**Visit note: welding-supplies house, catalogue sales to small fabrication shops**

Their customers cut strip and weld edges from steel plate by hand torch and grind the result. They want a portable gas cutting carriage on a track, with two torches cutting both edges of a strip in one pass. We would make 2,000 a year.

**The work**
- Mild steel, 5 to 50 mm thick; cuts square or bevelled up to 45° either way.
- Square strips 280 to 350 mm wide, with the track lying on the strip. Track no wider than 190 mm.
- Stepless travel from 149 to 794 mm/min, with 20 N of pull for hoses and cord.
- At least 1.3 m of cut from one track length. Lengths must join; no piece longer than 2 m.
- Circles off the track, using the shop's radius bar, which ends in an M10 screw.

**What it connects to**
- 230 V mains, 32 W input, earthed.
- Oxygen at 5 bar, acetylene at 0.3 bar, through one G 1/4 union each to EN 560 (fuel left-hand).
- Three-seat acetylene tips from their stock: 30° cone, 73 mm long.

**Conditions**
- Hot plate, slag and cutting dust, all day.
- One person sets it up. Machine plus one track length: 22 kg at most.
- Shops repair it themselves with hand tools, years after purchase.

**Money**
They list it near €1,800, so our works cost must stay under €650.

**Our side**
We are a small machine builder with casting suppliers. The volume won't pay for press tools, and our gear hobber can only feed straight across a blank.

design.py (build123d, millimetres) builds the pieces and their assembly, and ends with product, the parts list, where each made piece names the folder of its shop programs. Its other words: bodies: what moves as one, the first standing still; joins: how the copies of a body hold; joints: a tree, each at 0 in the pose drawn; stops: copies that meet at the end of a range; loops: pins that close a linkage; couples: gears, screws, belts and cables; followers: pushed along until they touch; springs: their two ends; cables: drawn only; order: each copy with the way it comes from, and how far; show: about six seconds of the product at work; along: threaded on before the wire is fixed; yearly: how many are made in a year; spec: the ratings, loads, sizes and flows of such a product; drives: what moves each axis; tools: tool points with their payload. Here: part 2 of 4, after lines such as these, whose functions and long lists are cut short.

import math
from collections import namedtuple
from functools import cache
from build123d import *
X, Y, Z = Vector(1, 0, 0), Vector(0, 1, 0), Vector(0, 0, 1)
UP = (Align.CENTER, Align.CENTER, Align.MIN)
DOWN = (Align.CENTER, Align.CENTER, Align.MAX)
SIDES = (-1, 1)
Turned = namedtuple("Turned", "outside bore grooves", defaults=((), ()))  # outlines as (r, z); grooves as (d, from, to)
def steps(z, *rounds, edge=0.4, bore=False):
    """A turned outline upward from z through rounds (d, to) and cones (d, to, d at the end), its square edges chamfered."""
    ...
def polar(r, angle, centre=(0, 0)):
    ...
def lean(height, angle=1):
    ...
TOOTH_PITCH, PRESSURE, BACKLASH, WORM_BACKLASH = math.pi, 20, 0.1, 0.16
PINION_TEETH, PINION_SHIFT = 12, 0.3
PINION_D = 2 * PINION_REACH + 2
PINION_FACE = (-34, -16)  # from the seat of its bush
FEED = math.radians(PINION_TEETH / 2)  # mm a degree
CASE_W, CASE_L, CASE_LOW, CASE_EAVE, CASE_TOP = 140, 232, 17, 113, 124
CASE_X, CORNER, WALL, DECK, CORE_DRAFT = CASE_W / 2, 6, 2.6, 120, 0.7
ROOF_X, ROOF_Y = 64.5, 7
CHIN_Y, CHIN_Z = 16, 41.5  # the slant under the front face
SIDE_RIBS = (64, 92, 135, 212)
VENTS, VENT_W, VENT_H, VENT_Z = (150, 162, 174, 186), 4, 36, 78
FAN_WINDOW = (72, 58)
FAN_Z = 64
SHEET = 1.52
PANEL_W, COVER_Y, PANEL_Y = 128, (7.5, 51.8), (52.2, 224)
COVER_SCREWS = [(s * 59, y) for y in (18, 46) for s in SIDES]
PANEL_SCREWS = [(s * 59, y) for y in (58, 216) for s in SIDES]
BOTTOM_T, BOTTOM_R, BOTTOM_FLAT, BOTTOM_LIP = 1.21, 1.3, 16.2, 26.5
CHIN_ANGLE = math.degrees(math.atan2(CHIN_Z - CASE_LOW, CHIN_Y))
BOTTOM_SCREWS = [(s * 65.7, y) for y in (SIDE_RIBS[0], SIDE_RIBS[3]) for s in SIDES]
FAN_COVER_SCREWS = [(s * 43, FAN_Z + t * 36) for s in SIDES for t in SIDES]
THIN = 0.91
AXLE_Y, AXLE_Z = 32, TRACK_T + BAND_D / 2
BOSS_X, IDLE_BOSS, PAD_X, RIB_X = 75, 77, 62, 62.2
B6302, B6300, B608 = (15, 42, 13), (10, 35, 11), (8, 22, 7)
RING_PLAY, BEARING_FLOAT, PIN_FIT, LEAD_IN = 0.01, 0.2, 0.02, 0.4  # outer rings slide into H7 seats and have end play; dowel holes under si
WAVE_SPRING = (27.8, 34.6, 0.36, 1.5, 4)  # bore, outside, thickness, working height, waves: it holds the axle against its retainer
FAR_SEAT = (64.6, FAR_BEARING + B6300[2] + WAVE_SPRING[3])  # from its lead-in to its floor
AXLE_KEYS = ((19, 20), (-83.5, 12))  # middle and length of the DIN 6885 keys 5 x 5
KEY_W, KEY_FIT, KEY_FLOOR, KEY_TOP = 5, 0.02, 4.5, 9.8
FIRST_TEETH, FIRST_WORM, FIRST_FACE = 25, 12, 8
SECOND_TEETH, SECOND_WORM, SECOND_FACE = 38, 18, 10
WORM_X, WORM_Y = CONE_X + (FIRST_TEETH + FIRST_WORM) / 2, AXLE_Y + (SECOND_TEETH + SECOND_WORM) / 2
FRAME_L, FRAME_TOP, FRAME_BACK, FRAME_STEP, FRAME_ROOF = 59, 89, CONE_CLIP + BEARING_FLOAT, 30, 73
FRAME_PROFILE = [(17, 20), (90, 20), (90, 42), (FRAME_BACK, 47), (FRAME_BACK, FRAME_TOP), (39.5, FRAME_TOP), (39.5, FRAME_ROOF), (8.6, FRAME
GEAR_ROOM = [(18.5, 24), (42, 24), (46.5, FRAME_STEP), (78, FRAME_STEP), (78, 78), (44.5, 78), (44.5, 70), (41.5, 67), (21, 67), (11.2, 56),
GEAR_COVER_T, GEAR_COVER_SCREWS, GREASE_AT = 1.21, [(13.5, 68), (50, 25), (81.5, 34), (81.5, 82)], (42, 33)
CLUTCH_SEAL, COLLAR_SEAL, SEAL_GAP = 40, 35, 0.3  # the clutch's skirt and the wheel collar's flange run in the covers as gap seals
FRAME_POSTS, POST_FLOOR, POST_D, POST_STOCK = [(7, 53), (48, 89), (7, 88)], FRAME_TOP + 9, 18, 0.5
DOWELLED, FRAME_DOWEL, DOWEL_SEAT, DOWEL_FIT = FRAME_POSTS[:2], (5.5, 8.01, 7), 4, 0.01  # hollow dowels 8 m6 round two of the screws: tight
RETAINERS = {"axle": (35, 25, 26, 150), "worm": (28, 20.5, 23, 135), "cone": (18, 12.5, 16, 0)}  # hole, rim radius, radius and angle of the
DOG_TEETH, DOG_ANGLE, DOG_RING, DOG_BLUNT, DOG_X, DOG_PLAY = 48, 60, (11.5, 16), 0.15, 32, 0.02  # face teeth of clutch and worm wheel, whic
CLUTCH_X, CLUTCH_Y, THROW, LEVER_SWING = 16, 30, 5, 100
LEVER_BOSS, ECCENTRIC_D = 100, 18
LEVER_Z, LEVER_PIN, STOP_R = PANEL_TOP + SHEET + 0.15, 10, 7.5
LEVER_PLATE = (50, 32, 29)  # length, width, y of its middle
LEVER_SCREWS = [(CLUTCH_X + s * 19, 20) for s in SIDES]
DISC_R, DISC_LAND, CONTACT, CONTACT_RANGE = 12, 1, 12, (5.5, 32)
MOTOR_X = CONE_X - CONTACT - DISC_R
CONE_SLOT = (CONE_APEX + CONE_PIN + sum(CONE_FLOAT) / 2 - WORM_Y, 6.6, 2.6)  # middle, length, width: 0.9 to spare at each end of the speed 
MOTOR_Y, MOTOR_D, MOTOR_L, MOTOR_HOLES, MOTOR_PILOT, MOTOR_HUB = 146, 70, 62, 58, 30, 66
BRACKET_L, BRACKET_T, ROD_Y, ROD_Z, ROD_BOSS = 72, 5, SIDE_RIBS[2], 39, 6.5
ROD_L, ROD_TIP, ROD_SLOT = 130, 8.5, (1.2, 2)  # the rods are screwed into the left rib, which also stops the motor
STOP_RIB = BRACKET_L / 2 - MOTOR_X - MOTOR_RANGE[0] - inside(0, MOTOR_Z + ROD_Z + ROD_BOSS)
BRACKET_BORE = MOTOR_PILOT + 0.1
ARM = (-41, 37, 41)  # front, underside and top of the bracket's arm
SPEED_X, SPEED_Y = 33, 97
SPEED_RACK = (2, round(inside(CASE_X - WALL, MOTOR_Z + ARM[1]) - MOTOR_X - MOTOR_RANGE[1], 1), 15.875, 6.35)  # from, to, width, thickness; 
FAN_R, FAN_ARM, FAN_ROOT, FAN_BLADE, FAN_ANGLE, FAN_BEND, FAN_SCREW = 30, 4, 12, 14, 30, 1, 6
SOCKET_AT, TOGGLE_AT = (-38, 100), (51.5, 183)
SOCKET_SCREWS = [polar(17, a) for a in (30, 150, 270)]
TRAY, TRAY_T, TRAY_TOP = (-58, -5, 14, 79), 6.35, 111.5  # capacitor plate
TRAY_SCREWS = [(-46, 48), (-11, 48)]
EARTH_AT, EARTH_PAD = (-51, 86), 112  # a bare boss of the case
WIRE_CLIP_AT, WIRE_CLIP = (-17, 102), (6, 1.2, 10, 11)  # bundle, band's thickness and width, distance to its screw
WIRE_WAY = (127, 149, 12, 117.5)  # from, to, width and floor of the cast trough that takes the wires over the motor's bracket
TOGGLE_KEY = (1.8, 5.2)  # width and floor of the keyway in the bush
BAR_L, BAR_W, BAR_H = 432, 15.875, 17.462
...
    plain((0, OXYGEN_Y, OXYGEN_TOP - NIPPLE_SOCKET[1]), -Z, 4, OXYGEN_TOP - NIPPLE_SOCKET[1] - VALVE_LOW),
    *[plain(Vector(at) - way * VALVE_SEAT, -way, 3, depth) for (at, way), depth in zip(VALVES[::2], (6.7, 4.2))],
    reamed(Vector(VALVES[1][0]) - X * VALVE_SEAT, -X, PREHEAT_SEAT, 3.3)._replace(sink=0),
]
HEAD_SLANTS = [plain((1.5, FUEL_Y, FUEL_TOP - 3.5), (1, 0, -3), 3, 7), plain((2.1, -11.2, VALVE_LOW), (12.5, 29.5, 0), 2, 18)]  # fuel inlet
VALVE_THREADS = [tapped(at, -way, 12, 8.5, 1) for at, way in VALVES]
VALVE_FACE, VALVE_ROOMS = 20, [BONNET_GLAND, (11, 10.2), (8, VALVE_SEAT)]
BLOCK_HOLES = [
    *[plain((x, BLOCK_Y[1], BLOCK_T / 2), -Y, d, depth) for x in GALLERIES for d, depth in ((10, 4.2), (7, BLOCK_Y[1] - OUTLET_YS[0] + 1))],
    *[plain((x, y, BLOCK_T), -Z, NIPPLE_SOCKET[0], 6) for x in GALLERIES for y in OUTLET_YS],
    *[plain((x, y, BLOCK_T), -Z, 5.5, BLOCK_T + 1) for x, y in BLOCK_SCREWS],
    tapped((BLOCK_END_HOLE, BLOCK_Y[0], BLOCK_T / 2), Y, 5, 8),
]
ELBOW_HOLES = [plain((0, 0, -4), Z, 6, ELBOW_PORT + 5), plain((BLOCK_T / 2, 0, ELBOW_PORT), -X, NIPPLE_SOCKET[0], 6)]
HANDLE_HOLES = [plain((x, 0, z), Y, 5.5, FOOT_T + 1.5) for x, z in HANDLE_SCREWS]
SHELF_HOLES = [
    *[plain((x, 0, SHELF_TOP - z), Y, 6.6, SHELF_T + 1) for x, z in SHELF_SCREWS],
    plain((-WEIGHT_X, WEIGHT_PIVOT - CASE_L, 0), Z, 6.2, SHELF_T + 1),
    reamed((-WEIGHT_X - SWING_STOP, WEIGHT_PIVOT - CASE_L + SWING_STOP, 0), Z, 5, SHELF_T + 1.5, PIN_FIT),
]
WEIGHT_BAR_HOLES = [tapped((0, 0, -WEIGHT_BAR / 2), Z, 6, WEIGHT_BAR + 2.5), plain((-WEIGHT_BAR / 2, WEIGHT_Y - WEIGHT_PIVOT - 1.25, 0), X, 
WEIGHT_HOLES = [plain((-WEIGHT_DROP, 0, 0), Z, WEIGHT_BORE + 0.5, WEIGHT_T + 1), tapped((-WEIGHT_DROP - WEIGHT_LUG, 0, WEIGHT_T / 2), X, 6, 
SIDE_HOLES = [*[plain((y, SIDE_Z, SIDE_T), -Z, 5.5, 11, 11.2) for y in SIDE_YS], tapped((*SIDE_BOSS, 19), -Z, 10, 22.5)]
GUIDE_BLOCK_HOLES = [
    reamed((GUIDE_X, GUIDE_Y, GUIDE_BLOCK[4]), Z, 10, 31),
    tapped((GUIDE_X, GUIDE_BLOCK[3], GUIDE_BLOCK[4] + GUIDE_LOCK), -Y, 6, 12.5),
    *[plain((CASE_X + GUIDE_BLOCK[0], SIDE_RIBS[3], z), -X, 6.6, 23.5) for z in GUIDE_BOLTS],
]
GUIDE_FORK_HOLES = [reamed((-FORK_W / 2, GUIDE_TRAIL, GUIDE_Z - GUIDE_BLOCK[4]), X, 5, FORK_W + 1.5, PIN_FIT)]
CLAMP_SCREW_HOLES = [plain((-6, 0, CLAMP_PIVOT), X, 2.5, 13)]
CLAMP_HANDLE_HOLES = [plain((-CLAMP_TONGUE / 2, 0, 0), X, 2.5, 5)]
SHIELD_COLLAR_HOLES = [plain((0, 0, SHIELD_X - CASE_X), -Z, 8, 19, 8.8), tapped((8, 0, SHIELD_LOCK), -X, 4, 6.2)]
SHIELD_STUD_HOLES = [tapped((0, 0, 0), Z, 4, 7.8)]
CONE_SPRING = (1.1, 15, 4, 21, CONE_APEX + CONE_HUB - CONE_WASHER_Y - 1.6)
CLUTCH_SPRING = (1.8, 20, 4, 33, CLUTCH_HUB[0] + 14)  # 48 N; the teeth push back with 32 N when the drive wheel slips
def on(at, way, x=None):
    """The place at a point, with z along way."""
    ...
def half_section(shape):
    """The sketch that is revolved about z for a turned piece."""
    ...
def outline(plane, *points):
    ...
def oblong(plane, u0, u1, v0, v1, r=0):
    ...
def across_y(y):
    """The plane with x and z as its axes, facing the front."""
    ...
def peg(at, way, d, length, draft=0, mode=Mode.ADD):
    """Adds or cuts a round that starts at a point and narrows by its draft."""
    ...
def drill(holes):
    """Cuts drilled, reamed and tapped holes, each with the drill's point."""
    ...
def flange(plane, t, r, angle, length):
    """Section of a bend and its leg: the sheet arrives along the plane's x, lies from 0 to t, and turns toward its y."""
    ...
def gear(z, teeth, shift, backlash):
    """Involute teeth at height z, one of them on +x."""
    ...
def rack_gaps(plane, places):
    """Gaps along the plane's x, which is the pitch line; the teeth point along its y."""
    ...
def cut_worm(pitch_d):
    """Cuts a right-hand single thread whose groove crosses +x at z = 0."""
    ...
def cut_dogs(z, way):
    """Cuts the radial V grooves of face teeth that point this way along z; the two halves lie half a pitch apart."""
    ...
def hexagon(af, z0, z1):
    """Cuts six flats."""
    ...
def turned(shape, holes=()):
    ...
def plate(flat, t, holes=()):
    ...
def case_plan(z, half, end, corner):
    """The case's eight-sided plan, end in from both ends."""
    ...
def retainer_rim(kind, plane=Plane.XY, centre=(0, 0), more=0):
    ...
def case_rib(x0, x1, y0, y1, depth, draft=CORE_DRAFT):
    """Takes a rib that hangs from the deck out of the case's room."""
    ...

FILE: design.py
@cache
def case_room():
    """The inside of the case, less its ribs, pads and posts"""
    low = CASE_LOW - 1
    high = DECK - low
    grow = lean(high, CORE_DRAFT)
    with BuildPart() as room:
        inset = WALL + lean(CASE_EAVE - 1.5 - low, CORE_DRAFT)
        loft([case_plan(low, CASE_X - WALL, WALL, 4.5), case_plan(CASE_EAVE - 1.5, CASE_X - inset, inset, 3.6), case_plan(DECK, 61.5, 9.7, 1.5)], ruled=True)
        for s in SIDES:
            for y in SIDE_RIBS:
                case_rib(s * ((STOP_RIB if (s, y) == (-1, ROD_Y) else RIB_X) - grow), s * 80, y - 6 - grow, y + 6 + grow, high)
            case_rib(s * (PAD_X + 2 - grow), s * 80, -10, SIDE_RIBS[0], high)
            case_rib(s * (38 - grow), s * 80, CASE_L - 6.8 - grow, CASE_L + 10, high)
        case_rib(RIB_X - grow, 80, SHIELD_YS[0] - 5 - grow, SHIELD_YS[0] + 5 + grow, DECK - SIDE_Z + 8)
        for x, _ in HOLDER_SCREWS:
            case_rib(FEED_X + x - 5 - grow, FEED_X + x + 5 + grow + 20 * (x > 50), -10, 7 + grow, high)
        y0, y1, width, floor = WIRE_WAY
        case_rib(WIRE_CLIP_AT[0] - width / 2 - 3, WIRE_CLIP_AT[0] + width / 2 + 3, y0, y1, DECK - floor + 2.5, 4)
        for x, y in COVER_SCREWS + PANEL_SCREWS:
            case_rib(x - math.copysign(4.4, x), math.copysign(80, x), y - 4.4, y + 4.4, 8, 3)
        bosses = [*[(p, 9.5, 112) for p in LEVER_SCREWS], *[(p, 11, 115) for p in BLOCK_SCREWS], *[(p, 10, TRAY_TOP) for p in TRAY_SCREWS], *[(p, POST_D, FRAME_TOP - POST_STOCK) for p in FRAME_POSTS]]
        for at, d, z in [*bosses, (EARTH_AT, 10, EARTH_PAD), ((CLUTCH_X, CLUTCH_Y), ECCENTRIC_D + 7, LEVER_BOSS), ((SPEED_X, SPEED_Y), 23, 114)]:
            peg((*at, DECK), -Z, d, DECK - z, 1.5, Mode.SUBTRACT)
    return room.part


def case_underside():
    return outline(Plane.YZ, (0, CHIN_Z), (-50, CHIN_Z), (-50, -30), (CASE_L + 50, -30), (CASE_L + 50, CASE_LOW), (CHIN_Y, CASE_LOW))


@cache
def case_casting():
    with BuildPart() as case:
        loft([case_plan(CASE_LOW, CASE_X, 0, CORNER), case_plan(CASE_EAVE, CASE_X, 0, CORNER), case_plan(CASE_TOP, ROOF_X, ROOF_Y, 1.5)], ruled=True)
        extrude(oblong(Plane.XY.offset(CASE_EAVE), FEED_X + HOLDER_X[0], FEED_X + HOLDER_X[1], -2, ROOF_Y + 1), 6.5, taper=10)  # pad behind the bar holder
        extrude(oblong(Plane.XY, -CASE_X, CASE_X, -5, 0), CASE_TOP, mode=Mode.SUBTRACT)
        extrude(retainer_rim("axle", Plane.YZ.offset(-CASE_X), (AXLE_Y, AXLE_Z), 0.5), CASE_X - BOSS_X, taper=3)
        peg((CASE_X, AXLE_Y, AXLE_Z), X, 44, IDLE_BOSS - CASE_X, 3)
        add(case_room(), mode=Mode.SUBTRACT)
        extrude(case_underside(), CASE_W, both=True, mode=Mode.SUBTRACT)
        peg((-BOSS_X, AXLE_Y, AXLE_Z), X, B6302[1] - 0.8, 16, 1.5, Mode.SUBTRACT)
        peg((IDLE_BOSS, AXLE_Y, AXLE_Z), -X, 30, 16, 1.5, Mode.SUBTRACT)
        with BuildSketch(Plane.YZ.offset(-CASE_X)):
            with Locations(*[(y, VENT_Z) for y in VENTS]):
                SlotOverall(VENT_H, VENT_W, rotation=90)
        extrude(amount=5, taper=4, mode=Mode.SUBTRACT)
        w, h = FAN_WINDOW
        extrude(oblong(across_y(CASE_L), -w / 2, w / 2, FAN_Z - h / 2, FAN_Z + h / 2, 6), 5, taper=4, mode=Mode.SUBTRACT)
        y0, y1, width, floor = WIRE_WAY
        extrude(oblong(Plane.XY.offset(CASE_TOP), WIRE_CLIP_AT[0] - width / 2, WIRE_CLIP_AT[0] + width / 2, y0 - 5, y1 + 5), floor - CASE_TOP, taper=4, mode=Mode.SUBTRACT)
        for window in ((32, 52, 27, 46), (40, 61.2, 164, 202), (-28, 6, 112, y0 - 0.5), (-52, 6, y1 + 0.5, 208)):  # for grease, the toggle and the wiring
            extrude(oblong(Plane.XY.offset(CASE_TOP), *window, 4), DECK - CASE_TOP, taper=4, mode=Mode.SUBTRACT)
        for at, d, z in [*[(p, 12.4, POST_FLOOR) for p in FRAME_POSTS], (SOCKET_AT, 25, DECK), ((CLUTCH_X, CLUTCH_Y), ECCENTRIC_D - 0.6, LEVER_BOSS), ((SPEED_X, SPEED_Y), 14.4, 114)]:
            peg((*at, CASE_TOP), -Z, d, CASE_TOP - z, 1.5, Mode.SUBTRACT)
        for at in FRAME_POSTS:
            peg((*at, POST_FLOOR), -Z, 5, POST_FLOOR - FRAME_TOP + POST_STOCK, 2, Mode.SUBTRACT)
    return case.part


def cut_dowel_seat(at, way, d):
    peg((*at, FRAME_TOP), way, d, DOWEL_SEAT, mode=Mode.SUBTRACT)
    peg((*at, FRAME_TOP), way, d + 3 * LEAD_IN, 1, 59, Mode.SUBTRACT)


def make_case():
    with BuildPart() as case:
        add(case_casting())
        peg((-BOSS_X, AXLE_Y, AXLE_Z), X, B6302[1] + RING_PLAY, 16, mode=Mode.SUBTRACT)  # for bearing 6302
        peg((-BOSS_X, AXLE_Y, AXLE_Z), X, B6302[1] + 2 * LEAD_IN, 1, 45, Mode.SUBTRACT)
        peg((FAR_SEAT[1], AXLE_Y, AXLE_Z), -X, B6300[1] + RING_PLAY, 14, mode=Mode.SUBTRACT)  # for bearing 6300
        peg((FAR_SEAT[0] - 2, AXLE_Y, AXLE_Z), X, B6300[1] + RING_PLAY + 4, 3, 45, Mode.SUBTRACT)
        peg((CLUTCH_X, CLUTCH_Y, CASE_TOP), -Z, ECCENTRIC_D + 2 * LEAD_IN, 1, 45, Mode.SUBTRACT)
        for at in FRAME_POSTS:
            peg((*at, FRAME_TOP), -Z, POST_D, 1, mode=Mode.SUBTRACT)
        for at in DOWELLED:
            cut_dowel_seat(at, Z, FRAME_DOWEL[1] + DOWEL_FIT)
        drill(CASE_HOLES)
    return case.part


def pierce(d, *places):
    with Locations(*places):
        Circle(d / 2, mode=Mode.SUBTRACT)


def panel_flat():
    with BuildSketch() as flat:
        add(oblong(Plane.XY, -PANEL_W / 2, PANEL_W / 2, *PANEL_Y, 2))
        pierce(4.5, *PANEL_SCREWS)
        pierce(5.5, *BLOCK_SCREWS)
        pierce(23, SOCKET_AT, (SPEED_X, SPEED_Y))
        pierce(3.4, *[Vector(SOCKET_AT) + p for p in SOCKET_SCREWS])
        pierce(12.2, TOGGLE_AT)
        with Locations((TOGGLE_AT[0], TOGGLE_AT[1] + TOGGLE_KEY[1] + 0.15)):
            Rectangle(TOGGLE_KEY[0] - 0.3, 2, align=(Align.CENTER, Align.MIN))
    return flat.sketch


def speed_ticks():
    """Ten marks over the swing of the knob's pointer."""
    first, last = [(r - CONTACT) / FEED - 90 for r in CONTACT_RANGE]
    return [[polar(r, first + (last - first) * k / 9, (SPEED_X, SPEED_Y)) for r in (25.5, 29)] for k in range(10)]


def make_panel():
    with BuildPart() as panel:
        extrude(panel_flat(), SHEET)
        with BuildSketch(Plane.XY.offset(SHEET)):
            for a, b in speed_ticks():
                SlotCenterPoint((Vector(a) + b) / 2, b, 0.2)
        extrude(amount=-0.3, mode=Mode.SUBTRACT)
    return panel.part


def front_cover_flat():
    with BuildSketch() as flat:
        add(oblong(Plane.XY, -PANEL_W / 2, PANEL_W / 2, *COVER_Y, 2))
        pierce(4.5, *COVER_SCREWS, *LEVER_SCREWS)
        pierce(8.6, (CLUTCH_X, CLUTCH_Y))
    return flat.sketch


def make_front_cover():
    return plate(front_cover_flat(), SHEET)


def lever_plate_flat():
    length, width, y = LEVER_PLATE
    pivot = (CLUTCH_X, CLUTCH_Y)
    with BuildSketch() as flat:
        with Locations((CLUTCH_X, y)):
            RectangleRounded(length, width, 4)
        pierce(4.5, *LEVER_SCREWS)
        pierce(13.6, pivot)
        with BuildLine(mode=Mode.PRIVATE):
            swing = CenterArc(pivot, STOP_R, -LEVER_SWING, LEVER_SWING)
        SlotArc(swing, 3.2, mode=Mode.SUBTRACT)  # its ends stop the lever
    return flat.sketch


def make_lever_plate():
    return plate(lever_plate_flat(), SHEET)


def bottom_plate_flat():
    with BuildSketch() as flat:
        add(case_plan(0, CASE_X, 0, CORNER))
        add(oblong(Plane.XY, -CASE_W, CASE_W, -1, BOTTOM_FLAT), mode=Mode.SUBTRACT)
        pierce(4.5, *BOTTOM_SCREWS)
    return flat.sketch


def make_bottom_plate():
    with BuildPart() as bottom:
        extrude(bottom_plate_flat(), BOTTOM_T)
        extrude(flange(Plane((0, BOTTOM_FLAT, 0), -Y, -X), BOTTOM_T, BOTTOM_R, CHIN_ANGLE, BOTTOM_LIP), CASE_X, both=True)
    return bottom.part


def fan_cover_flat():
    with BuildSketch() as flat:
        with Locations((0, FAN_Z)):
            RectangleRounded(97, 84, 4)
            with GridLocations(35, 8, 2, 7):
                SlotOverall(31, 4, mode=Mode.SUBTRACT)
        pierce(4.5, *FAN_COVER_SCREWS)
    return flat.sketch


def make_fan_cover():
    return plate(fan_cover_flat(), THIN)


def heat_shield_flat():
    with BuildSketch() as flat:
        Polygon(*SHIELD_OUTLINE, align=None)
        fillet(flat.vertices(), 5)
        pierce(4.5, *[(y, SIDE_Z) for y in SHIELD_YS])
    return flat.sketch


def make_heat_shield():
    return plate(heat_shield_flat(), SHEET)


def make_shield_collar():
    return turned(SHIELD_COLLAR, SHIELD_COLLAR_HOLES)


def make_shield_stud():
    return turned(SHIELD_STUD, SHIELD_STUD_HOLES)


@cache
def handle_casting():
    inner, grip = HANDLE_X - HANDLE_ARM, HANDLE_L - GRIP_W
    with BuildPart() as handle:
        with BuildSketch(Plane.XY.offset(-HANDLE_EDGE)) as plan:
            add(oblong(Plane.XY, -HANDLE_X, HANDLE_X, -20, HANDLE_L, 6))
            add(oblong(Plane.XY, -inner, inner, -10, grip, 4), mode=Mode.SUBTRACT)
        extrude(amount=HANDLE_EDGE, taper=35)
        extrude(plan.sketch, HANDLE_EDGE - HANDLE_FOOT, taper=1.5)
        side = [(0, 1), (0, -HANDLE_FOOT - 1), (FOOT_T - lean(15), -HANDLE_FOOT - 1), (FOOT_T + lean(7), -23), (16, -23), (grip - 4, -GRIP_H), (HANDLE_L + 1, -GRIP_H), (HANDLE_L + 1, 1)]
        extrude(outline(Plane.YZ, *side), HANDLE_X + 1, both=True, mode=Mode.INTERSECT)
        under = Plane.XY.offset(-24)  # hollow underneath
        ribs = [-inner - 3, -GRIP_RIB, GRIP_RIB, inner + 3]
        for x0, x1 in zip(ribs, ribs[1:]):
            extrude(oblong(under, x0 + 2, x1 - 2, grip + 3.2, HANDLE_L - 3.2, 3), 20, taper=2, mode=Mode.SUBTRACT)
        for x, _ in HANDLE_SCREWS:
            extrude(oblong(under, x - 3.5, x + 3.5, FOOT_T + 2, HANDLE_L - 3.2, 2.5), 20, taper=2, mode=Mode.SUBTRACT)
            extrude(oblong(Plane.XZ, x - 3.5, x + 3.5, *ROOT_POCKET, 2), 2 - FOOT_T, taper=3, mode=Mode.SUBTRACT)
    return handle.part


def make_handle():
    with BuildPart() as handle:
        add(handle_casting())
        drill(HANDLE_HOLES)
    return handle.part


@cache
def side_bracket_casting():
    """Takes the radius bar for cutting circles."""
    with BuildPart() as bracket:
        extrude(oblong(Plane.XY, CORNER + 1, SIDE_BOSS[0], SIDE_Z - 8, SIDE_Z + 8, 3), SIDE_T, taper=3)
        peg((*SIDE_BOSS, 0), Z, 23, 19, 3)
        peg((*SIDE_BOSS, 0), Z, 8.2, 19, 1.5, Mode.SUBTRACT)
        for y0, y1 in ((SIDE_YS[0] + 7, SIDE_YS[1] - 7), (SIDE_YS[1] + 7, SIDE_BOSS[0] - 10)):
            extrude(oblong(Plane.XY, y0, y1, SIDE_Z - 4.5, SIDE_Z + 4.5, 2), SIDE_T - 3.5, taper=4, mode=Mode.SUBTRACT)
    return bracket.part


def make_side_bracket():
    with BuildPart() as bracket:
        add(side_bracket_casting())
        drill(SIDE_HOLES)
    return bracket.part


# ---- Counterweight


def weight_bracket_flat():
    right = [(HANDLE_X - SHELF_TAB, SHELF_ROOT + 2), (HANDLE_X - SHELF_TAB, SHELF_ROOT), (HANDLE_X, SHELF_ROOT), *SHELF_EDGE]
    with BuildSketch() as flat:
        Polygon(*right, *[(-x, y) for x, y in right[::-1]], align=None)
        fillet([v for v in flat.vertices() if v.Y > SHELF_ROOT + SHELF_T], 8)
    return flat.sketch


def make_weight_bracket():
    with BuildPart() as bracket:
        extrude(weight_bracket_flat(), SHELF_T)
        for x, _ in SHELF_SCREWS:
            extrude(flange(Plane((x, SHELF_ROOT, 0), -Y, -X), SHELF_T, SHELF_R, 90, SHELF_LEG), SHELF_TAB / 2, both=True)
        drill(SHELF_HOLES)
    return bracket.part


def make_weight_bar():
    with BuildPart() as bar:
        extrude(oblong(Plane.XY, -WEIGHT_BAR / 2, WEIGHT_BAR / 2, -WEIGHT_TAIL, WEIGHT_END), WEIGHT_BAR / 2, both=True)
        drill(WEIGHT_BAR_HOLES)
    return bar.part


def counterweight_casting():
    with BuildPart() as weight:
        peg((0, 0, 0), Z, WEIGHT_D, WEIGHT_T, 1.5)
        peg((-WEIGHT_DROP, 0, 0), Z, 2 * WEIGHT_LUG, WEIGHT_T, 1.5)
        fillet(weight.edges().group_by(Axis.Z)[-1], 2)
    return weight.part


def make_counterweight():
    with BuildPart() as weight:
        add(counterweight_casting())
        drill(WEIGHT_HOLES)
        with Locations((-WEIGHT_DROP, 0)):
            Box(WEIGHT_BORE, WEIGHT_BORE, WEIGHT_T, align=UP, mode=Mode.SUBTRACT)
    return weight.part


# ---- Axle, clutch and wheels


def cut_keyway():
    """DIN 6885, for a key 5 x 5 on a shaft of 15."""
    extrude(oblong(Plane.XY, 0, KEY_TOP, -KEY_W / 2 - KEY_FIT, KEY_W / 2 + KEY_FIT), 100, mode=Mode.SUBTRACT)


def make_axle():
    with BuildPart() as axle:
        revolve(half_section(AXLE))
        with BuildSketch(Plane.YZ.offset(KEY_FLOOR)):
            for z, length in AXLE_KEYS:
                with Locations((0, z)):
                    SlotOverall(length, KEY_W - KEY_FIT, rotation=90)
        extrude(amount=5, mode=Mode.SUBTRACT)
        drill(AXLE_HOLES)
    return axle.part


def make_drive_wheel():
    """Both bands are knurled and hardened: the smaller runs on the track, the larger on the bare plate. They are drawn plain"""
    hub, rim, floor = DRIVE_RECESS
    dish = [(rim / 2, DRIVE_WHEEL.outside[0][1]), (rim / 2, floor), (hub / 2, floor), (hub / 2, BOSS_X)]
    with BuildPart() as wheel:
        revolve(half_section(Turned(DRIVE_WHEEL.outside, dish + DRIVE_WHEEL.bore)))
        cut_keyway()
    return wheel.part


def make_idle_wheel():
    return turned(IDLE_WHEEL)


def make_spring_collar():
    return turned(SPRING_COLLAR)


def make_wheel_collar():
    return turned(WHEEL_COLLAR)


def make_idle_collar():
    return turned(IDLE_COLLAR)


def make_clutch():
    with BuildPart() as clutch:
        revolve(half_section(CLUTCH))
        cut_keyway()
        cut_dogs(DOG_X - DOG_PLAY, 1)
    return clutch.part


def worm_wheel(blank, teeth, face, worm_d, holes=()):
    """Hobbed straight across at the worm's lead angle, without a throat"""
    twist = math.degrees(face / worm_d / (teeth / 2))
    with BuildPart() as wheel:
        rim = gear(-face / 2, teeth, 0, WORM_BACKLASH).face().rotate(Axis.Z, -twist / 2)
        add(Solid.extrude_linear_with_rotation(rim, (0, 0, -face / 2), (0, 0, face), twist))
        hub, top = blank.outside[-1]
        if top > face / 2:
            peg((0, 0, 0), Z, 2 * hub, top)
        revolve(half_section(Turned(blank.bore)), mode=Mode.SUBTRACT)
        drill(holes)
    return wheel.part


def make_axle_worm_wheel():
    with BuildPart() as wheel:
        add(worm_wheel(AXLE_WHEEL, SECOND_TEETH, SECOND_FACE, SECOND_WORM))
        revolve(half_section(Turned(*WHEEL_DOGS[::-1])))
        cut_dogs(DOG_X - WORM_X, -1)
    return wheel.part


def make_first_worm_wheel():
    return worm_wheel(FIRST_WHEEL, FIRST_TEETH, FIRST_FACE, FIRST_WORM, FIRST_WHEEL_HOLES)


def coil(wire, outside, coils, free, fitted):
    with BuildPart() as spring:
        Cylinder(outside / 2, fitted, align=UP)
        Cylinder(outside / 2 - wire, fitted, align=UP, mode=Mode.SUBTRACT)
    return spring.part


def make_clutch_spring():
    return coil(*CLUTCH_SPRING)


def make_cone_spring():
    return coil(*CONE_SPRING)


def retainer_flat(kind):
    with BuildSketch() as flat:
        add(retainer_rim(kind))
        pierce(RETAINERS[kind][0], (0, 0))
        pierce(3.4, *ears(kind))
    return flat.sketch


def make_axle_retainer():
    return plate(retainer_flat("axle"), SHEET)


def make_worm_retainer():
    return plate(retainer_flat("worm"), SHEET)


def make_cone_retainer():
    return plate(retainer_flat("cone"), SHEET)


def make_clutch_eccentric():
    return turned(ECCENTRIC, ECCENTRIC_HOLES)


@cache
def clutch_lever_casting():
    pad = (-29, 18.5)
    with BuildPart() as lever:
        revolve(half_section(Turned([(11, 0), (11, 7), (8, 8), (8, 19), (6.5, 20.5), (0.5, 21.2)])))
        with BuildSketch(Plane.XZ) as paddle:
            Polygon((0, 18), (-16, 18), (-20, 27), (-39, 28), (-38, 9.5), (0, 9), align=None)
            fillet([v for v in paddle.vertices() if v.X < 0], 2)
        extrude(amount=2.5, both=True, taper=4)
        for s in SIDES:
            with BuildSketch(across_y(s * 2.5)):  # diamond grip
                with Locations(*[(pad[0] + 1.6 * i, pad[1] + 1.6 * k) for i in range(-4, 5) for k in range(-4, 5) if (i + k) % 2]):
                    RegularPolygon(1.1, 4)
            extrude(amount=s * 0.4, taper=30, mode=Mode.SUBTRACT)
        peg((0, 0, 0), Z, 7.4, 15, 1, Mode.SUBTRACT)
    return lever.part


def make_clutch_lever():
    with BuildPart() as lever:
        add(clutch_lever_casting())
        drill(LEVER_HOLES)
    return lever.part


def make_guide_block():
    w, h, y0, y1, z = GUIDE_BLOCK
    with BuildPart() as block:
        extrude(oblong(Plane.XY.offset(z), CASE_X, CASE_X + w, y0, y1), h)
        fillet(block.edges().filter_by(Axis.Y), GUIDE_EDGE)
        drill(GUIDE_BLOCK_HOLES)
    return block.part


def make_guide_fork():
    width, top = FORK_SLOT
    with BuildPart() as fork:
        revolve(half_section(GUIDE_FORK))
        with Locations((0, 0, top)):
            Box(width, 40, 30, align=DOWN, mode=Mode.SUBTRACT)
        for s in SIDES:
            extrude(oblong(Plane.XY, s * FORK_W / 2, s * 20, -20, 20), -40, mode=Mode.SUBTRACT)
        extrude(oblong(Plane.YZ, FORK_FLAT, 10, *GUIDE_FORK.grooves[0][1:]), 10, both=True, mode=Mode.SUBTRACT)
        drill(GUIDE_FORK_HOLES)
    return fork.part


def make_guide_wheel():
    return turned(GUIDE_WHEEL)


# ---- Worm unit and friction drive


def make_gear_frame():
    """With its two covers it is a closed, grease-packed housing round both worm stages and the clutch's teeth."""
    with BuildPart() as frame:
        extrude(outline(Plane.YZ, *FRAME_PROFILE), FRAME_L)
        extrude(outline(Plane.YZ, *GEAR_ROOM), FRAME_L, mode=Mode.SUBTRACT)
        for at, way, rounds in FRAME_BORES:
            for d, depth in rounds:
                peg(at, way, d, depth, mode=Mode.SUBTRACT)
            peg(at, way, rounds[0][0] + 2 * LEAD_IN, 1, 45, Mode.SUBTRACT)
        peg((WORM_X, WORM_Y, FRAME_STEP), -Z, B608[1] + RING_PLAY + 2 * LEAD_IN, 1, 45, Mode.SUBTRACT)
        for at in DOWELLED:
            cut_dowel_seat(at, -Z, FRAME_DOWEL[1] - DOWEL_FIT)
        drill(FRAME_HOLES)
    return frame.part


def gear_cover_flat(seal):
    with BuildSketch() as flat:
        Polygon(*[(y, min(z, FRAME_TOP - 1)) for y, z in FRAME_PROFILE], align=None)
        fillet(flat.vertices(), 1.5)
        pierce(seal + 2 * SEAL_GAP, (AXLE_Y, AXLE_Z))
        pierce(3.2, *GEAR_COVER_SCREWS)
    return flat.sketch


def make_left_gear_cover():
    return plate(gear_cover_flat(CLUTCH_SEAL), GEAR_COVER_T)


def make_right_gear_cover():
    return plate(gear_cover_flat(COLLAR_SEAL), GEAR_COVER_T)


def make_upright_worm():
    with BuildPart() as worm:
        revolve(half_section(UPRIGHT_WORM))
        drill(UPRIGHT_WORM_HOLES)
        cut_worm(SECOND_WORM)
    return worm.part

def make_cone_worm():
    z, length, width = CONE_SLOT
    with BuildPart() as worm:
        revolve(half_section(CONE_SHAFT))
        with BuildSketch(Plane.YZ):
            with Locations((0, z)):
                SlotOverall(length, width, rotation=90)
        extrude(amount=5, both=True, mode=Mode.SUBTRACT)
        cut_worm(FIRST_WORM)
    return worm.part


def make_cone_collar():
    return turned(CONE_COLLAR)


def make_cone():
    return turned(CONE, CONE_HOLES)


def make_cone_sleeve():
    return turned(CONE_SLEEVE, CONE_SLEEVE_HOLES)


def make_motor_disc():
    return turned(MOTOR_DISC, DISC_HOLES)


def motor_bracket_profile():
    rod = ROD_Y - MOTOR_Y
    with BuildSketch() as profile:
        Rectangle(BRACKET_T, 2 * ROD_Z + 8, align=(Align.MAX, Align.CENTER))
        for s in SIDES:
            add(oblong(Plane.XY, rod - ROD_BOSS, 0, s * (ROD_Z - 5.5), s * (ROD_Z + ROD_BOSS)))
        add(oblong(Plane.XY, ARM[0], rod, *ARM[1:]))
    return profile.sketch


def make_motor_bracket():
    with BuildPart() as bracket:
        extrude(Plane.YZ * motor_bracket_profile(), BRACKET_L / 2, both=True)
        peg((0, 0, 0), -Y, BRACKET_BORE, BRACKET_T, mode=Mode.SUBTRACT)
        drill(BRACKET_HOLES)
    return bracket.part


def make_guide_rod():
    width, depth = ROD_SLOT
    with BuildPart() as rod:
        revolve(half_section(GUIDE_ROD))
        with Locations((0, 0, ROD_L)):
            Box(width, 10, depth, align=DOWN, mode=Mode.SUBTRACT)
    return rod.part


def speed_gaps():
    return [SPEED_X - MOTOR_X + k * TOOTH_PITCH for k in range(-4, 8)]


def make_speed_rack():
    x0, x1, width, t = SPEED_RACK
    with BuildPart() as rack:
        extrude(oblong(Plane.XY, x0, x1, -1, width - 1), -t)
        extrude(rack_gaps(Plane((0, 0, 0), X, -Z), speed_gaps()), t, mode=Mode.SUBTRACT)
        drill(SPEED_RACK_HOLES)
    return rack.part


def fan_hub_flat():
    with BuildSketch() as flat:
        Circle(FAN_ROOT - 2)
        with PolarLocations(0, 2, angular_range=180):
            Rectangle(2 * FAN_R, 2 * FAN_ARM)
        pierce(3.4, *[(s * FAN_SCREW, 0) for s in SIDES])
    return flat.sketch


def make_fan():
    with BuildPart() as fan:
        extrude(fan_hub_flat(), THIN)
        for way, side in ((X, Y), (Y, -X), (-X, -Y), (-Y, X)):
            extrude(flange(Plane(way * FAN_ROOT + side * FAN_ARM, side, way), THIN, FAN_BEND, FAN_ANGLE, FAN_BLADE), FAN_R - FAN_ROOT, dir=way)
    return fan.part


@cache
def speed_knob_moulding():
    """The skirt covers the bush and the disc springs."""
    with BuildPart() as knob:
        revolve(outline(Plane.XZ, (0, 22.3), (22.8, 21.5), (24, 20.3), (24.5, -3.5), (20.3, -3.5), (19.6, 17.5), (8.6, 17.5), (8, SPEED_HUB), (3.8, SPEED_HUB), (3.5, 17.5), (0, 17.5)))
        extrude(outline(across_y(6), (-4.2, 17.5), (-3.6, 2), (3.6, 2), (4.2, 17.5)), -15.5)  # rib for the set screw
        for k in range(12):
            peg((*polar(28.2, 15 + 30 * k), 23), -Z, 10.6, 27, 0.5, Mode.SUBTRACT)
        extrude(outline(Plane.XY.offset(23), (0, -21.5), (4.5, 14), (-4.5, 14)), -1.9, taper=5, mode=Mode.SUBTRACT)  # pointer
    return knob.part


def make_speed_knob():
    with BuildPart() as knob:
        add(speed_knob_moulding())
        drill(SPEED_KNOB_HOLES)
    return knob.part


def make_capacitor_plate():
    return plate(oblong(Plane.XY, *TRAY, 3), TRAY_T, TRAY_HOLES)


# ---- Rack bar, pinion sets, slides and holders


def bar_gaps():
    places = (FEED_X - BAR_X + k * TOOTH_PITCH for k in range(-80, 80))
    return [x for x in places if abs(x) < BAR_L / 2 + 1]


def make_rack_bar():
    with BuildPart() as bar:
        Box(BAR_L, BAR_W, BAR_H)
        extrude(rack_gaps(Plane((0, 1 - BAR_W / 2, BAR_H / 2), X, -Z), bar_gaps()), BAR_H, mode=Mode.SUBTRACT)
        drill([*BAR_HOLES, BAR_STOP_HOLE])
    return bar.part


def cut_pinion_teeth():
    with BuildSketch(Plane.XY.offset(PINION_FACE[0])) as gaps:
        Circle(PINION_D)
        add(gear(0, PINION_TEETH, PINION_SHIFT, BACKLASH), mode=Mode.SUBTRACT)
    extrude(gaps.sketch, PINION_FACE[1] - PINION_FACE[0], mode=Mode.SUBTRACT)


def make_pinion():
    with BuildPart() as pinion:
        revolve(half_section(PINION))
        cut_pinion_teeth()
        drill(PINION_HOLES)
    return pinion.part


def make_speed_shaft():
    x, z = SPEED_FLAT
    with BuildPart() as shaft:
        revolve(half_section(SPEED_SHAFT))
        cut_pinion_teeth()
        extrude(oblong(Plane.XY.offset(z), x, 5, -5, 5), 20, mode=Mode.SUBTRACT)
    return shaft.part


def make_pinion_bush():
    with BuildPart() as bush:
        revolve(half_section(PINION_BUSH))
        hexagon(BUSH_AF, 0, BUSH_TOP)
    return bush.part


@cache
def hand_knob_casting():
    with BuildPart() as knob:
        with BuildSketch(Plane.XZ):
            with BuildLine():
                Polyline((0, 33), (0, 28), (3.2, 28), (3.7, 0), (8, 0), (8.5, 27.2), (9.3, 28), (16.4, 28), (17.2, 27.2), (17.6, KNOB_RIM), (KNOB_R, KNOB_RIM), (KNOB_R - 0.3, 29.6), (20, 31))
                RadiusArc((20, 31), (0, 33), -101)
            make_face()
        revolve()
        for k in range(8):
            peg((*polar(27.6, 22.5 + 45 * k), 33), -Z, 15.6, 33 - KNOB_RIM, 1.5, Mode.SUBTRACT)
    return knob.part


def make_hand_knob():
    with BuildPart() as knob:
        add(hand_knob_casting())
        drill(KNOB_HOLES)
    return knob.part


def cut_pinion_room(holes):
    peg(holes[0].at, holes[0].way, *PINION_ROOM, mode=Mode.SUBTRACT)
    drill(holes)


def upright_boss(x, y, r, z0, z1):
    """Adds a round boss along z, filled in with draft back to y = 0."""
    with BuildPart() as boss:
        with BuildSketch(Plane.XY.offset(z0 - 2)):
            with BuildLine():
                arc = CenterArc((x, y), r, 182, 176)
                foot = r / math.cos(math.radians(2)) + lean(-y, 2)
                Polyline(arc @ 1, (x + foot, 0), (x - foot, 0), arc @ 0)
            make_face()
        extrude(amount=z1 - z0 + 2, dir=Z)
        split(bisect_by=Plane((x, y, z0), z_dir=(0, lean(1, 2), 1)))
    add(boss.part)


def bar_cores(x, y, top):
    """The two cores that meet at x and leave the way for the bar, which the broach finishes."""
    waist = oblong(Plane.YZ.offset(x), y - BAR_W / 2 + 0.65, y + BAR_W / 2 - 0.65, 0.65 - BAR_H / 2, top - 0.65, 0.8).face()
    return [Solid.extrude_taper(waist, s * 80 * X, -0.8) for s in SIDES]


def pinion_core(seats, depth=PINION_ROOM[1] - 0.6):
    with BuildPart(mode=Mode.PRIVATE) as pin:
        peg(seats[0].at, seats[0].way, PINION_ROOM[0] - 0.6, depth, 1.5)
    return pin.part


def bar_holder_cores():
    return [*bar_cores(sum(HOLDER_X) / 2, BAR_Y, BAR_H / 2 + LINER_T), pinion_core(BAR_HOLDER_PINION)]


def torch_slide_cores():
    return [*bar_cores(sum(SLEEVE_X) / 2, 0, BAR_H / 2), pinion_core(SLIDE_PINION_BORE, 14)]


def bar_way(y, top):
    return oblong(Plane.YZ, y - (BAR_W + BAR_PLAY) / 2, y + (BAR_W + BAR_PLAY) / 2, -(BAR_H + BAR_PLAY) / 2, top + BAR_PLAY / 2)


@cache
def bar_holder_casting():
    x0, x1 = HOLDER_X
    with BuildPart() as holder:
        extrude(oblong(Plane.XZ, x0, x1, HOLDER_LOW, SEAT, 4), HOLDER_T, taper=3)
        extrude(oblong(Plane.XZ, -8, x1, -12.5, 13.5), 22, taper=2)
        upright_boss(0, BAR_Y - BAR_PINION, BARREL_R, BARREL_LOW - 1, SEAT)
        upright_boss(LOCK_X, BAR_Y, 5.5, 11, SEAT)
        for x, side in ((LOCK_X, [(-4, -31), (-22, -22), (-26.5, -14), (-26.5, 14), (-22, 21), (-14, 24), (-4, 24)]), (0, [(-4, -32), (-10, -29), (-20, -13), (-4, -13)])):
            with BuildPart():  # ribs
                extrude(oblong(Plane.XZ, x - 3, x + 3, -40, 30), 28, taper=2)
                extrude(outline(Plane.YZ.offset(x), *side), 5, both=True, mode=Mode.INTERSECT)
        add(bar_holder_cores(), mode=Mode.SUBTRACT)
        peg(BAR_HOLDER_HOLES[0].at, -Z, BAR_HOLDER_HOLES[0].d - 0.2, 14, 2, Mode.SUBTRACT)
        extrude(oblong(Plane.XZ, -7.5, 7.5, 13.5, 22, 2), 11.5, taper=3, mode=Mode.SUBTRACT)
    return holder.part


def make_bar_holder():
    with BuildPart() as holder:
        add(bar_holder_casting())
        extrude(bar_way(BAR_Y, BAR_H / 2 + LINER_T), 80, both=True, mode=Mode.SUBTRACT)
        cut_pinion_room(BAR_HOLDER_PINION)
        drill(BAR_HOLDER_HOLES)
    return holder.part


def holder_liner_flat():
    with BuildSketch() as flat:
        Rectangle(LINER_FLAT, LINER_W)
        pierce(PINION_D + 1.5, (-sum(HOLDER_X) / 2, -BAR_PINION))
    return flat.sketch


def make_holder_liner():
    with BuildPart() as liner:
        extrude(holder_liner_flat(), LINER_T)
        for s in SIDES:
            extrude(flange(Plane((s * LINER_FLAT / 2, 0, 0), s * X, -s * Y), LINER_T, LINER_R, 90, LINER_LIP), LINER_W / 2, both=True)
    return liner.part


@cache
def torch_slide_casting():
    parting, depth = across_y(-BAR_PINION), -FORK_FRONT - BAR_PINION
    with BuildPart() as slide:
        with BuildSketch(parting):  # fork for the holder's spigot
            with BuildLine():
                ring = CenterArc((0, BEVEL_Z), 22, 180, 55)
                back = TangentArc(ring @ 0, (-13, BEVEL_Z + FORK_H), tangent=(0.05, 1))
                Polyline(ring @ 1, ((ring @ 1).X, BEVEL_Z - FORK_H), (FORK_X, BEVEL_Z - FORK_H), (FORK_X, BEVEL_Z + FORK_H), back @ 1)
            make_face()
            SlotCenterPoint((20, BEVEL_Z), (0, BEVEL_Z), SPIGOT_D - 2, mode=Mode.SUBTRACT)
        extrude(amount=depth, dir=-Y, taper=1.5)
        extrude(oblong(parting, *SLEEVE_X, -SLEEVE_H / 2, SLEEVE_H / 2, 1.5), SLEEVE_BACK + BAR_PINION, dir=Y, taper=1.5)
        with Locations((SLIDE_PINION, -BAR_PINION, 0)):
            add(turned(Turned([(6, BARREL_LOW - 4), (BARREL_R, BARREL_LOW - 1), (BARREL_R, SEAT)])))
        with BuildSketch(parting, mode=Mode.PRIVATE) as lug:
            SlotCenterPoint((SLIDE_PINION, -14), (SLIDE_PINION, PINCH_Z), 15)
        extrude(lug.sketch, SLEEVE_BACK + BAR_PINION, dir=Y, taper=1.5)
        extrude(lug.sketch, -PINCH_FACE - BAR_PINION, dir=-Y, taper=3)
        for z0, z1 in ((BEVEL_Z + 19, BEVEL_Z + 29.5), (BEVEL_Z - 29.5, BEVEL_Z - 20)):
            extrude(oblong(parting, -9, 8, z0, z1, 2), depth - 4, dir=-Y, taper=2.5, mode=Mode.SUBTRACT)
        for h in SLIDE_HOLES[:2]:
            peg(h.at, h.way, h.d - 0.3, 15, 1.5, Mode.SUBTRACT)
        add(torch_slide_cores(), mode=Mode.SUBTRACT)
    return slide.part


def make_torch_slide():
    with BuildPart() as slide:
        add(torch_slide_casting())
        extrude(bar_way(0, BAR_H / 2), 80, both=True, mode=Mode.SUBTRACT)
        with BuildSketch(across_y(FORK_FLOOR)):
            SlotCenterPoint((20, BEVEL_Z), (0, BEVEL_Z), SPIGOT_D)
        extrude(amount=25, mode=Mode.SUBTRACT)
        split(bisect_by=Plane.YZ.offset(FORK_FACE), keep=Keep.BOTTOM)
        extrude(oblong(across_y(FORK_FLOOR), CLAMP_FACE, FORK_X, BEVEL_Z - FORK_H - 1, BEVEL_Z), 25, mode=Mode.SUBTRACT)
        extrude(oblong(Plane.YZ, SLIT_Y - SLIT_W / 2, SLIT_Y + SLIT_W / 2, -40, 0), -60, mode=Mode.SUBTRACT)
        cut_pinion_room(SLIDE_PINION_BORE)
        drill(SLIDE_HOLES)
    return slide.part


def fixing_plate_flat():
    with BuildSketch() as flat:
        Rectangle(PLATE_W, 2 * PLATE_SCREW)
        with GridLocations(1, 2 * PLATE_SCREW, 1, 2):
            Circle(8)
            Circle(3.3, mode=Mode.SUBTRACT)
    return flat.sketch


def make_fixing_plate():
    return plate(fixing_plate_flat(), PLATE_T)


def make_clamp_screw():
    with BuildPart() as screw:
        revolve(half_section(CLAMP_SCREW))
        with Locations((0, 0, CLAMP_SLOT[1])):
            Box(CLAMP_SLOT[0], 20, 20, align=UP, mode=Mode.SUBTRACT)
        drill(CLAMP_SCREW_HOLES)
    return screw.part


def make_clamp_handle():
    d, end, shoulder = CLAMP_ROD
    with BuildPart() as handle:
        peg((0, 0, end), Z, d, CLAMP_BALL[0] - end)
        with Locations((0, 0, CLAMP_BALL[0])):
            Sphere(CLAMP_BALL[1])
        for s in SIDES:
            extrude(oblong(Plane.XY.offset(shoulder), s * CLAMP_TONGUE / 2, s * d, -d, d), end - shoulder, mode=Mode.SUBTRACT)
        drill(CLAMP_HANDLE_HOLES)
    return handle.part


@cache
def torch_holder_casting():
    top, dial = HOLDER_H / 2, DIAL_Y - DIAL_T
    with BuildPart() as holder:
        Cylinder(HOLDER_D / 2, HOLDER_H)
        extrude(outline(Plane.XY, (9.2, 15), (9.2, 24.8), (0, 25.3), (-9.2, 24.8), (-9.2, 15)), top, both=True)  # spine over the rack
        with BuildSketch(Plane.YZ):
            SlotCenterPoint((LUG_Y + 5, LUG_Z), (LUG_Y, LUG_Z), 16.5)
        extrude(amount=LUG_X, both=True, taper=2)
        peg((0, LIFT_Y, 0), -X, 2 * BARREL_R + 1, -LIFT_SEAT, 1.5)
        peg((0, LIFT_Y, 0), X, 2 * BARREL_R + 1, LIFT_END + 2, 1.5)
        with Locations(on((0, 0, -HOLDER_RISE), Y, Z)):  # neck, dial and spigot
            add(turned(Turned([(9.5, 15), (9.5, 39), (14, dial - 1.5), (DIAL_R, dial - 1), (DIAL_R, dial), (DIAL_R - 0.1, DIAL_Y), (SPIGOT_D / 2 + 0.8, DIAL_Y), (SPIGOT_D / 2 + 0.4, SPIGOT_END)])))
        with BuildSketch(across_y(DIAL_Y)):  # ticks every 15 degrees
            with Locations((0, -HOLDER_RISE)):
                with PolarLocations(DIAL_R + 0.2, 7, 90 - BEVEL, 2 * BEVEL, endpoint=True):
                    RegularPolygon(0.9, 3, rotation=180)
        extrude(amount=DIAL_T - 0.5, mode=Mode.SUBTRACT)
        for s in SIDES:
            peg((0, 0, s * top), -s * Z, TORCH_D - 0.5, top, 1, Mode.SUBTRACT)
        with Locations(on((0, 0, -HOLDER_RISE), Y, Z)):
            add(turned(Turned([(3.8, 26), (4.3, 40), (8.5, dial), (9.2, SPIGOT_END)])), mode=Mode.SUBTRACT)
        for h in TORCH_HOLDER_HOLES:
            peg(h.at, h.way, h.d - 0.3, LUG_X - 1, 1.5, Mode.SUBTRACT)
        add(pinion_core(LIFT_BORE), mode=Mode.SUBTRACT)
    return holder.part


def make_torch_holder():
    groove = TORCH_OUT + PLATE_Y
    with BuildPart() as holder:
        add(torch_holder_casting())
        Cylinder((TORCH_D + TORCH_PLAY) / 2, 2 * HOLDER_H, mode=Mode.SUBTRACT)
        extrude(oblong(Plane.XY, -KEYWAY[0] / 2, KEYWAY[0] / 2, 0, KEYWAY[1]), HOLDER_H, both=True, mode=Mode.SUBTRACT)
        extrude(oblong(Plane.XY, -HOLDER_SLIT / 2, HOLDER_SLIT / 2, -40, 0), HOLDER_H, both=True, mode=Mode.SUBTRACT)
        with BuildSketch(across_y(SPIGOT_END)):
            with Locations((0, -HOLDER_RISE)):
                Circle(DIAL_R - 2)
                Circle((SPIGOT_D - SPIGOT_PLAY) / 2, mode=Mode.SUBTRACT)
        extrude(amount=SPIGOT_END - DIAL_Y, mode=Mode.SUBTRACT)
        with BuildSketch(across_y(groove)):  # the fixing plate lies in this groove, whose flats end the bevel
            with Locations((0, -HOLDER_RISE)):
                Circle(DIAL_R - 2)
            with BuildLine():
                floor = CenterArc((0, -HOLDER_RISE), SPIGOT_GROOVE / 2, -BEVEL, 2 * BEVEL)
                Polyline(floor @ 1, floor @ 1 + (floor % 1) * 45, floor @ 0 - (floor % 0) * 45, floor @ 0)
            make_face(mode=Mode.SUBTRACT)
        extrude(amount=GROOVE_W / 2, both=True, mode=Mode.SUBTRACT)
        cut_pinion_room(LIFT_BORE)
        drill(TORCH_HOLDER_HOLES)
    return holder.part


# ---- Torch


@cache
def torch_head_forging():
    """Parted at x = 0; every face that is machined has 1 of stock."""
    rim, spigot = TORCH_D / 2, HEAD_SPIGOT[0] / 2 + 1
    with BuildPart() as head:
        revolve(outline(Plane.XZ, (0, -HEAD_SPIGOT[1] - 1.9), (spigot, -HEAD_SPIGOT[1] - 1), (spigot, -1.3), (rim, -1), (rim, 4.6), (0, 6)))
        with BuildPart():  # web and oxygen column
            with BuildSketch(Plane.XY.offset(VALVE_LOW)):
                SlotCenterPoint((0, (FUEL_Y + OXYGEN_Y) / 2), (0, OXYGEN_Y), 2 * COLUMN_R - 1)
            extrude(amount=OXYGEN_TOP)
            extrude(outline(Plane.XZ, (-10, 0), (10, 0), (10, OXYGEN_TOP + 0.9), (0, OXYGEN_TOP + 1.6), (-10, OXYGEN_TOP + 0.9)), 30, both=True, mode=Mode.INTERSECT)
        with Locations((0, FUEL_Y, 0)):
            add(turned(Turned([(COLUMN_R, 2), (COLUMN_R, FUEL_TOP - 6), (7, FUEL_TOP - 3), (7, FUEL_TOP + 1), (0.2, FUEL_TOP + 1.5)])))
        with Locations(on(*VALVES[0], Z)):
            add(turned(Turned([(VALVE_R - 2, -27), (VALVE_R, -23), (VALVE_R, 1), (0.2, 1.6)])))
        for (x, y, z), way in VALVES[1:]:
            with Locations(on((0, y, z), way, Z)):
                add(turned(Turned([(VALVE_R + 0.7, 0), (VALVE_R + 0.7 - lean(x + 1, 3.5), x + 1)])))
                add(turned(Turned([(VALVE_R - 2, -3), (VALVE_R + 0.7, 0)])))
        with BuildSketch(Plane((0, FUEL_Y, VALVE_HIGH), Z, Y)):  # dome behind the fuel valve
            with BuildLine():
                side = Polyline((0, -15), (0, 0), (8, 0), (7.5, -8))
                TangentArc(side @ 1, side @ 0, tangent=side % 1)
            make_face()
        revolve(axis=Axis((0, FUEL_Y, VALVE_HIGH), X))
    return head.part


def make_torch_head():
    spigot, length = HEAD_SPIGOT
    with BuildPart() as head:
        add(torch_head_forging())
        revolve(outline(Plane.XZ, (0, -length), (0, -10), (20, -10), (20, 0), (spigot / 2, 0), (spigot / 2, -length)), mode=Mode.SUBTRACT)
        for y, z in ((OXYGEN_Y, OXYGEN_TOP), (FUEL_Y, FUEL_TOP)):
            peg((0, y, z), Z, NIPPLE_FACE, 25, mode=Mode.SUBTRACT)
            peg((0, y, z), -Z, *NIPPLE_SOCKET, mode=Mode.SUBTRACT)
        for at, way in VALVES:
            peg(at, way, VALVE_FACE, 2, mode=Mode.SUBTRACT)
            peg(at, -way, BONNET_GLAND[0] + 2 * LEAD_IN, 1, 45, Mode.SUBTRACT)
            for room in VALVE_ROOMS:
                peg(at, -way, *room, mode=Mode.SUBTRACT)
        for h in VALVE_THREADS:
            peg(h.at, h.way, h.size, h.length, mode=Mode.SUBTRACT)
        for x, y in TUBES:
            peg((x, y, -length), Z, TUBE_SOCKET, length, mode=Mode.SUBTRACT)
        drill(HEAD_PASSAGES + HEAD_SLANTS)
    return head.part


def make_torch_barrel():
    with BuildPart() as barrel:
        Cylinder(TORCH_D / 2, TORCH_BARREL[1] - TORCH_BARREL[0])
        Hole(TORCH_D / 2 - TORCH_WALL)
        drill(BARREL_HOLES)
    return barrel.part


def make_gas_tube():
    with BuildPart() as tube:
        Cylinder(TUBE_D / 2, TORCH_BARREL[1] - TUBE_LOW, align=UP)
        Hole(TUBE_D / 2 - TUBE_WALL)
    return tube.part


def make_tip_seat():
    with BuildPart() as seat:
        revolve(half_section(TIP_SEAT))
        hexagon(SEAT_AF, TIP_SEAT.outside[0][1], SEAT_FLATS_TOP)
        for d, z0, z1 in SEAT_RINGS:
            peg((0, 0, z0), Z, d, z1 - z0, mode=Mode.SUBTRACT)
        for x, y in TUBES:
            peg((x, y, TUBE_LOW), Z, TUBE_SOCKET, SEAT_TOP - TUBE_LOW, mode=Mode.SUBTRACT)
        drill(SEAT_HOLES)
    return seat.part


def make_tip_nut():
    with BuildPart() as nut:
        revolve(half_section(TIP_NUT))
        hexagon(TIP_NUT_AF, TIP_NUT.outside[0][1], TIP_NUT.outside[-1][1])
    return nut.part


def make_torch_rack():
    with BuildPart() as rack:
        with BuildSketch():
            with Locations((0, RACK_FOOT)):
                Rectangle(RACK_W, RACK_H, align=(Align.CENTER, Align.MIN))
                Rectangle(RACK_CHANNEL, 2 * RACK_HOLLOW, mode=Mode.SUBTRACT)  # its two edges sit on the barrel
        extrude(amount=RACK_L / 2, both=True)
        extrude(rack_gaps(Plane((0, RACK_FOOT + RACK_H - 1, 0), Z, -X), RACK_GAPS), RACK_W, both=True, mode=Mode.SUBTRACT)
        drill(RACK_HOLES)
    return rack.part


def make_valve_bonnet():
    with BuildPart() as bonnet:
        revolve(half_section(BONNET))
        hexagon(BONNET_AF, 0, BONNET.outside[-1][1])
    return bonnet.part


def flatted_needle(shape):
    with BuildPart() as needle:
        revolve(half_section(shape))
        extrude(oblong(Plane.XY.offset(VALVE_KNOB_Z), NEEDLE_FLAT, 5, -5, 5), 20, mode=Mode.SUBTRACT)
    return needle.part


def make_valve_needle():
    return flatted_needle(NEEDLE)


def make_preheat_needle():
    return flatted_needle(PREHEAT_NEEDLE)


def make_valve_knob():
    with BuildPart() as knob:
        revolve(outline(Plane.XZ, (0, 0), (5.5, 0), (5.8, 7.5), (8.9, 7.5), (9.2, 0), (VALVE_KNOB_R, 0), (VALVE_KNOB_R - 0.25, 13.8), (11, 15), (7.5, 15), (7, VALVE_KNOB_HUB), (0, VALVE_KNOB_HUB)))
        for k in range(12):
            peg((*polar(13.6, 15 + 30 * k), 15), -Z, 4.6, 15, 1, Mode.SUBTRACT)
        with BuildSketch():  # D hole for the needle's flat
            Circle(3.15)
            split(bisect_by=Plane.YZ.offset(NEEDLE_FLAT + 0.17), keep=Keep.BOTTOM)
        extrude(amount=VALVE_KNOB_HUB, taper=0.6, mode=Mode.SUBTRACT)
    return knob.part


def make_oxygen_nipple():
    return turned(HOSE_NIPPLE)


def make_fuel_nipple():
    return turned(FUEL_NIPPLE)


# ---- Distributor


def make_distributor():
    with BuildPart() as block:
        extrude(oblong(Plane.XY, BLOCK_X - BLOCK_W / 2, BLOCK_X + BLOCK_W / 2, *BLOCK_Y), BLOCK_T)
        fillet(block.edges().filter_by(Axis.Y), BLOCK_EDGE)
        drill(BLOCK_HOLES)
    return block.part


def make_inlet_elbow():
    with BuildPart() as elbow:
        revolve(half_section(ELBOW))
        with Locations((0, 0, ELBOW_L)):
            Box(BLOCK_T, BLOCK_T, ELBOW_L - ELBOW.outside[-2][1], align=DOWN)
        drill(ELBOW_HOLES)
    return elbow.part


def make_oxygen_inlet():
    return turned(INLET_NIPPLE)


def make_fuel_inlet():
    return turned(INLET_NIPPLE)


# ---- Bought parts


def shank(d, length):
    tip = min(0.12 * d, 0.6)
    return [(d / 2 - tip, -length), (d / 2, tip - length)]


def cut_socket(z, af, depth):
    with BuildSketch(Plane.XY.offset(z)) as socket:
        RegularPolygon(af / 2, 6, major_radius=False)
    extrude(socket.sketch, -depth, mode=Mode.SUBTRACT)


@cache
def make_pan_screw(d, length):
    head, high = {2.5: (5, 2.1), 3: (5.6, 2.4), 4: (8, 3.1), 5: (9.5, 3.7), 6: (12, 4.6)}[d]
    with BuildPart() as screw:
        with BuildSketch(Plane.XZ):
            with BuildLine():
                side = Polyline((0.22 * head, high), (0, high), (0, -length), *shank(d, length), (d / 2, 0), (head / 2, 0), (head / 2, 0.45 * high))
                RadiusArc(side @ 1, side @ 0, -0.36 * head)
            make_face()
        revolve()
        for plane in (Plane.XZ, Plane.YZ):
            extrude(outline(plane, (-0.28 * head, high), (0.28 * head, high), (0.09 * head, 0.3 * high), (-0.09 * head, 0.3 * high)), 0.11 * d, both=True, mode=Mode.SUBTRACT)
    return screw.part


@cache
def make_countersunk_screw(d, length):
    with BuildPart() as screw:
        revolve(half_section(Turned([*shank(d, length), (d / 2, -0.62 * d), (1.12 * d, 0)])))
        cut_socket(0, (d + 1) / 2, 0.44 * d)
    return screw.part


@cache
def make_set_screw(length):
    with BuildPart() as screw:
        revolve(half_section(Turned([*shank(4, length), (2, 0)])))
        cut_socket(0, 2, 2.3)
    return screw.part


@cache
def make_hex_bolt():
    with BuildPart() as bolt:
        revolve(half_section(Turned([*shank(6, 30), (3, 0), (5.9, 0), (5.9, 3.4), (4.8, 4)])))
        hexagon(10, 0, 4)
    return bolt.part


@cache
def make_knob_nut():
    with BuildPart() as nut:
        revolve(half_section(Turned([(3.4, 0), (4.1, 0.4), (4.1, 2.8), (3.4, 3.2), (3.3, 3.2), (3.3, 4.5), (2.8, 5)], [(2, 0), (2, 5)])))
        hexagon(7, 0, 3.2)
    return nut.part


@cache
def make_wing_screw(d, length):
    span, high, boss, foot, top, t = {4: (20, 10.5, 4.6, 8, 7, 1.8), 6: (33, 17, 8, 13, 11, 2.6)}[d]
    lobe = 0.165 * span
    with BuildPart() as screw:
        revolve(half_section(Turned([*shank(d, length), (d / 2, 0), (foot / 2, 0), (top / 2, boss)])))
        with BuildSketch(Plane.XZ):
            with BuildLine():
                tip = CenterArc((span / 2 - lobe, high - lobe), lobe, -55, 210)
                Polyline(tip @ 1, (top / 5, 0.9 * boss), (top / 3, 0.1 * boss), tip @ 0)
            make_face()
            mirror(about=Plane.YZ)
        extrude(amount=t / 2, both=True)
    return screw.part


@cache
def make_disc_spring():
    bore, outside, t, fitted = DISC_SPRING
    with BuildPart() as spring:
        revolve(outline(Plane.XZ, (bore / 2, 0), (outside / 2, fitted - t), (outside / 2, fitted), (bore / 2, t)))
    return spring.part


def make_ring(bore, outside, t):
    """Washers, bushes and the rings of bearings."""
    with BuildPart() as ring:
        Cylinder(outside / 2, t, align=UP)
        Hole(bore / 2)
        if t > 5:
            chamfer(ring.edges().filter_by(GeomType.CIRCLE), 0.3)
    return ring.part


@cache
def make_spring_washer(d):
    outside, width, t = {3: (6.2, 1.3, 0.8), 4: (7.6, 1.5, 0.9)}[d]
    with BuildPart() as washer:
        Cylinder(outside / 2, t, align=UP)
        Hole(outside / 2 - width)
        with Locations(Location((outside / 2, 0, t / 2), (30, 0, 0))):
            Box(outside, 0.3, 4 * t, mode=Mode.SUBTRACT)
    return washer.part

def make_inner_ring(bore, outside, width):
    return make_ring(bore, bore + 0.32 * (outside - bore), width)


def make_outer_ring(bore, outside, width):
    return make_ring(bore + 0.32 * (outside - bore) + 0.1, outside, width)


@cache
def make_dowel(d, length):
    return turned(Turned(steps(0, (d, length), edge=d / 10)))


@cache
def make_spring_pin(length):
    with BuildPart() as pin:
        Cylinder(1.25, length)
        Hole(0.75)
        with Locations((0, -1.25)):
            Box(0.3, 2.5, length, mode=Mode.SUBTRACT)
    return pin.part


def make_key(length):
    with BuildPart() as key:
        with BuildSketch():
            SlotOverall(length, KEY_W)
        extrude(amount=KEY_W)
    return key.part


def make_circlip(groove, t, width, lug, gap):
    with BuildPart() as ring:
        with BuildSketch():
            with Locations((0, 0.2 * width)):
                Circle(groove / 2 + 0.8 * width)
            Rectangle(gap + 2 * lug, groove / 2 + lug, align=(Align.CENTER, Align.MAX))
            Circle(groove / 2 + lug, mode=Mode.INTERSECT)
            Circle(groove / 2, mode=Mode.SUBTRACT)
            Rectangle(gap, groove, align=(Align.CENTER, Align.MAX), mode=Mode.SUBTRACT)
        extrude(amount=t)
    return ring.part


def make_wave_spring():
    bore, outside, t, high, waves = WAVE_SPRING
    with BuildPart() as spring:
        turns = [180 * k / waves / 4 for k in range(1, 8 * waves)]
        rises = [(high - t) * (1 + math.sin(math.radians(waves * a))) / 2 for a in turns]
        loft([oblong(Plane.XZ.rotated((0, 0, a)), bore / 2, outside / 2, z, z + t) for a, z in zip(turns, rises)])
    return spring.part
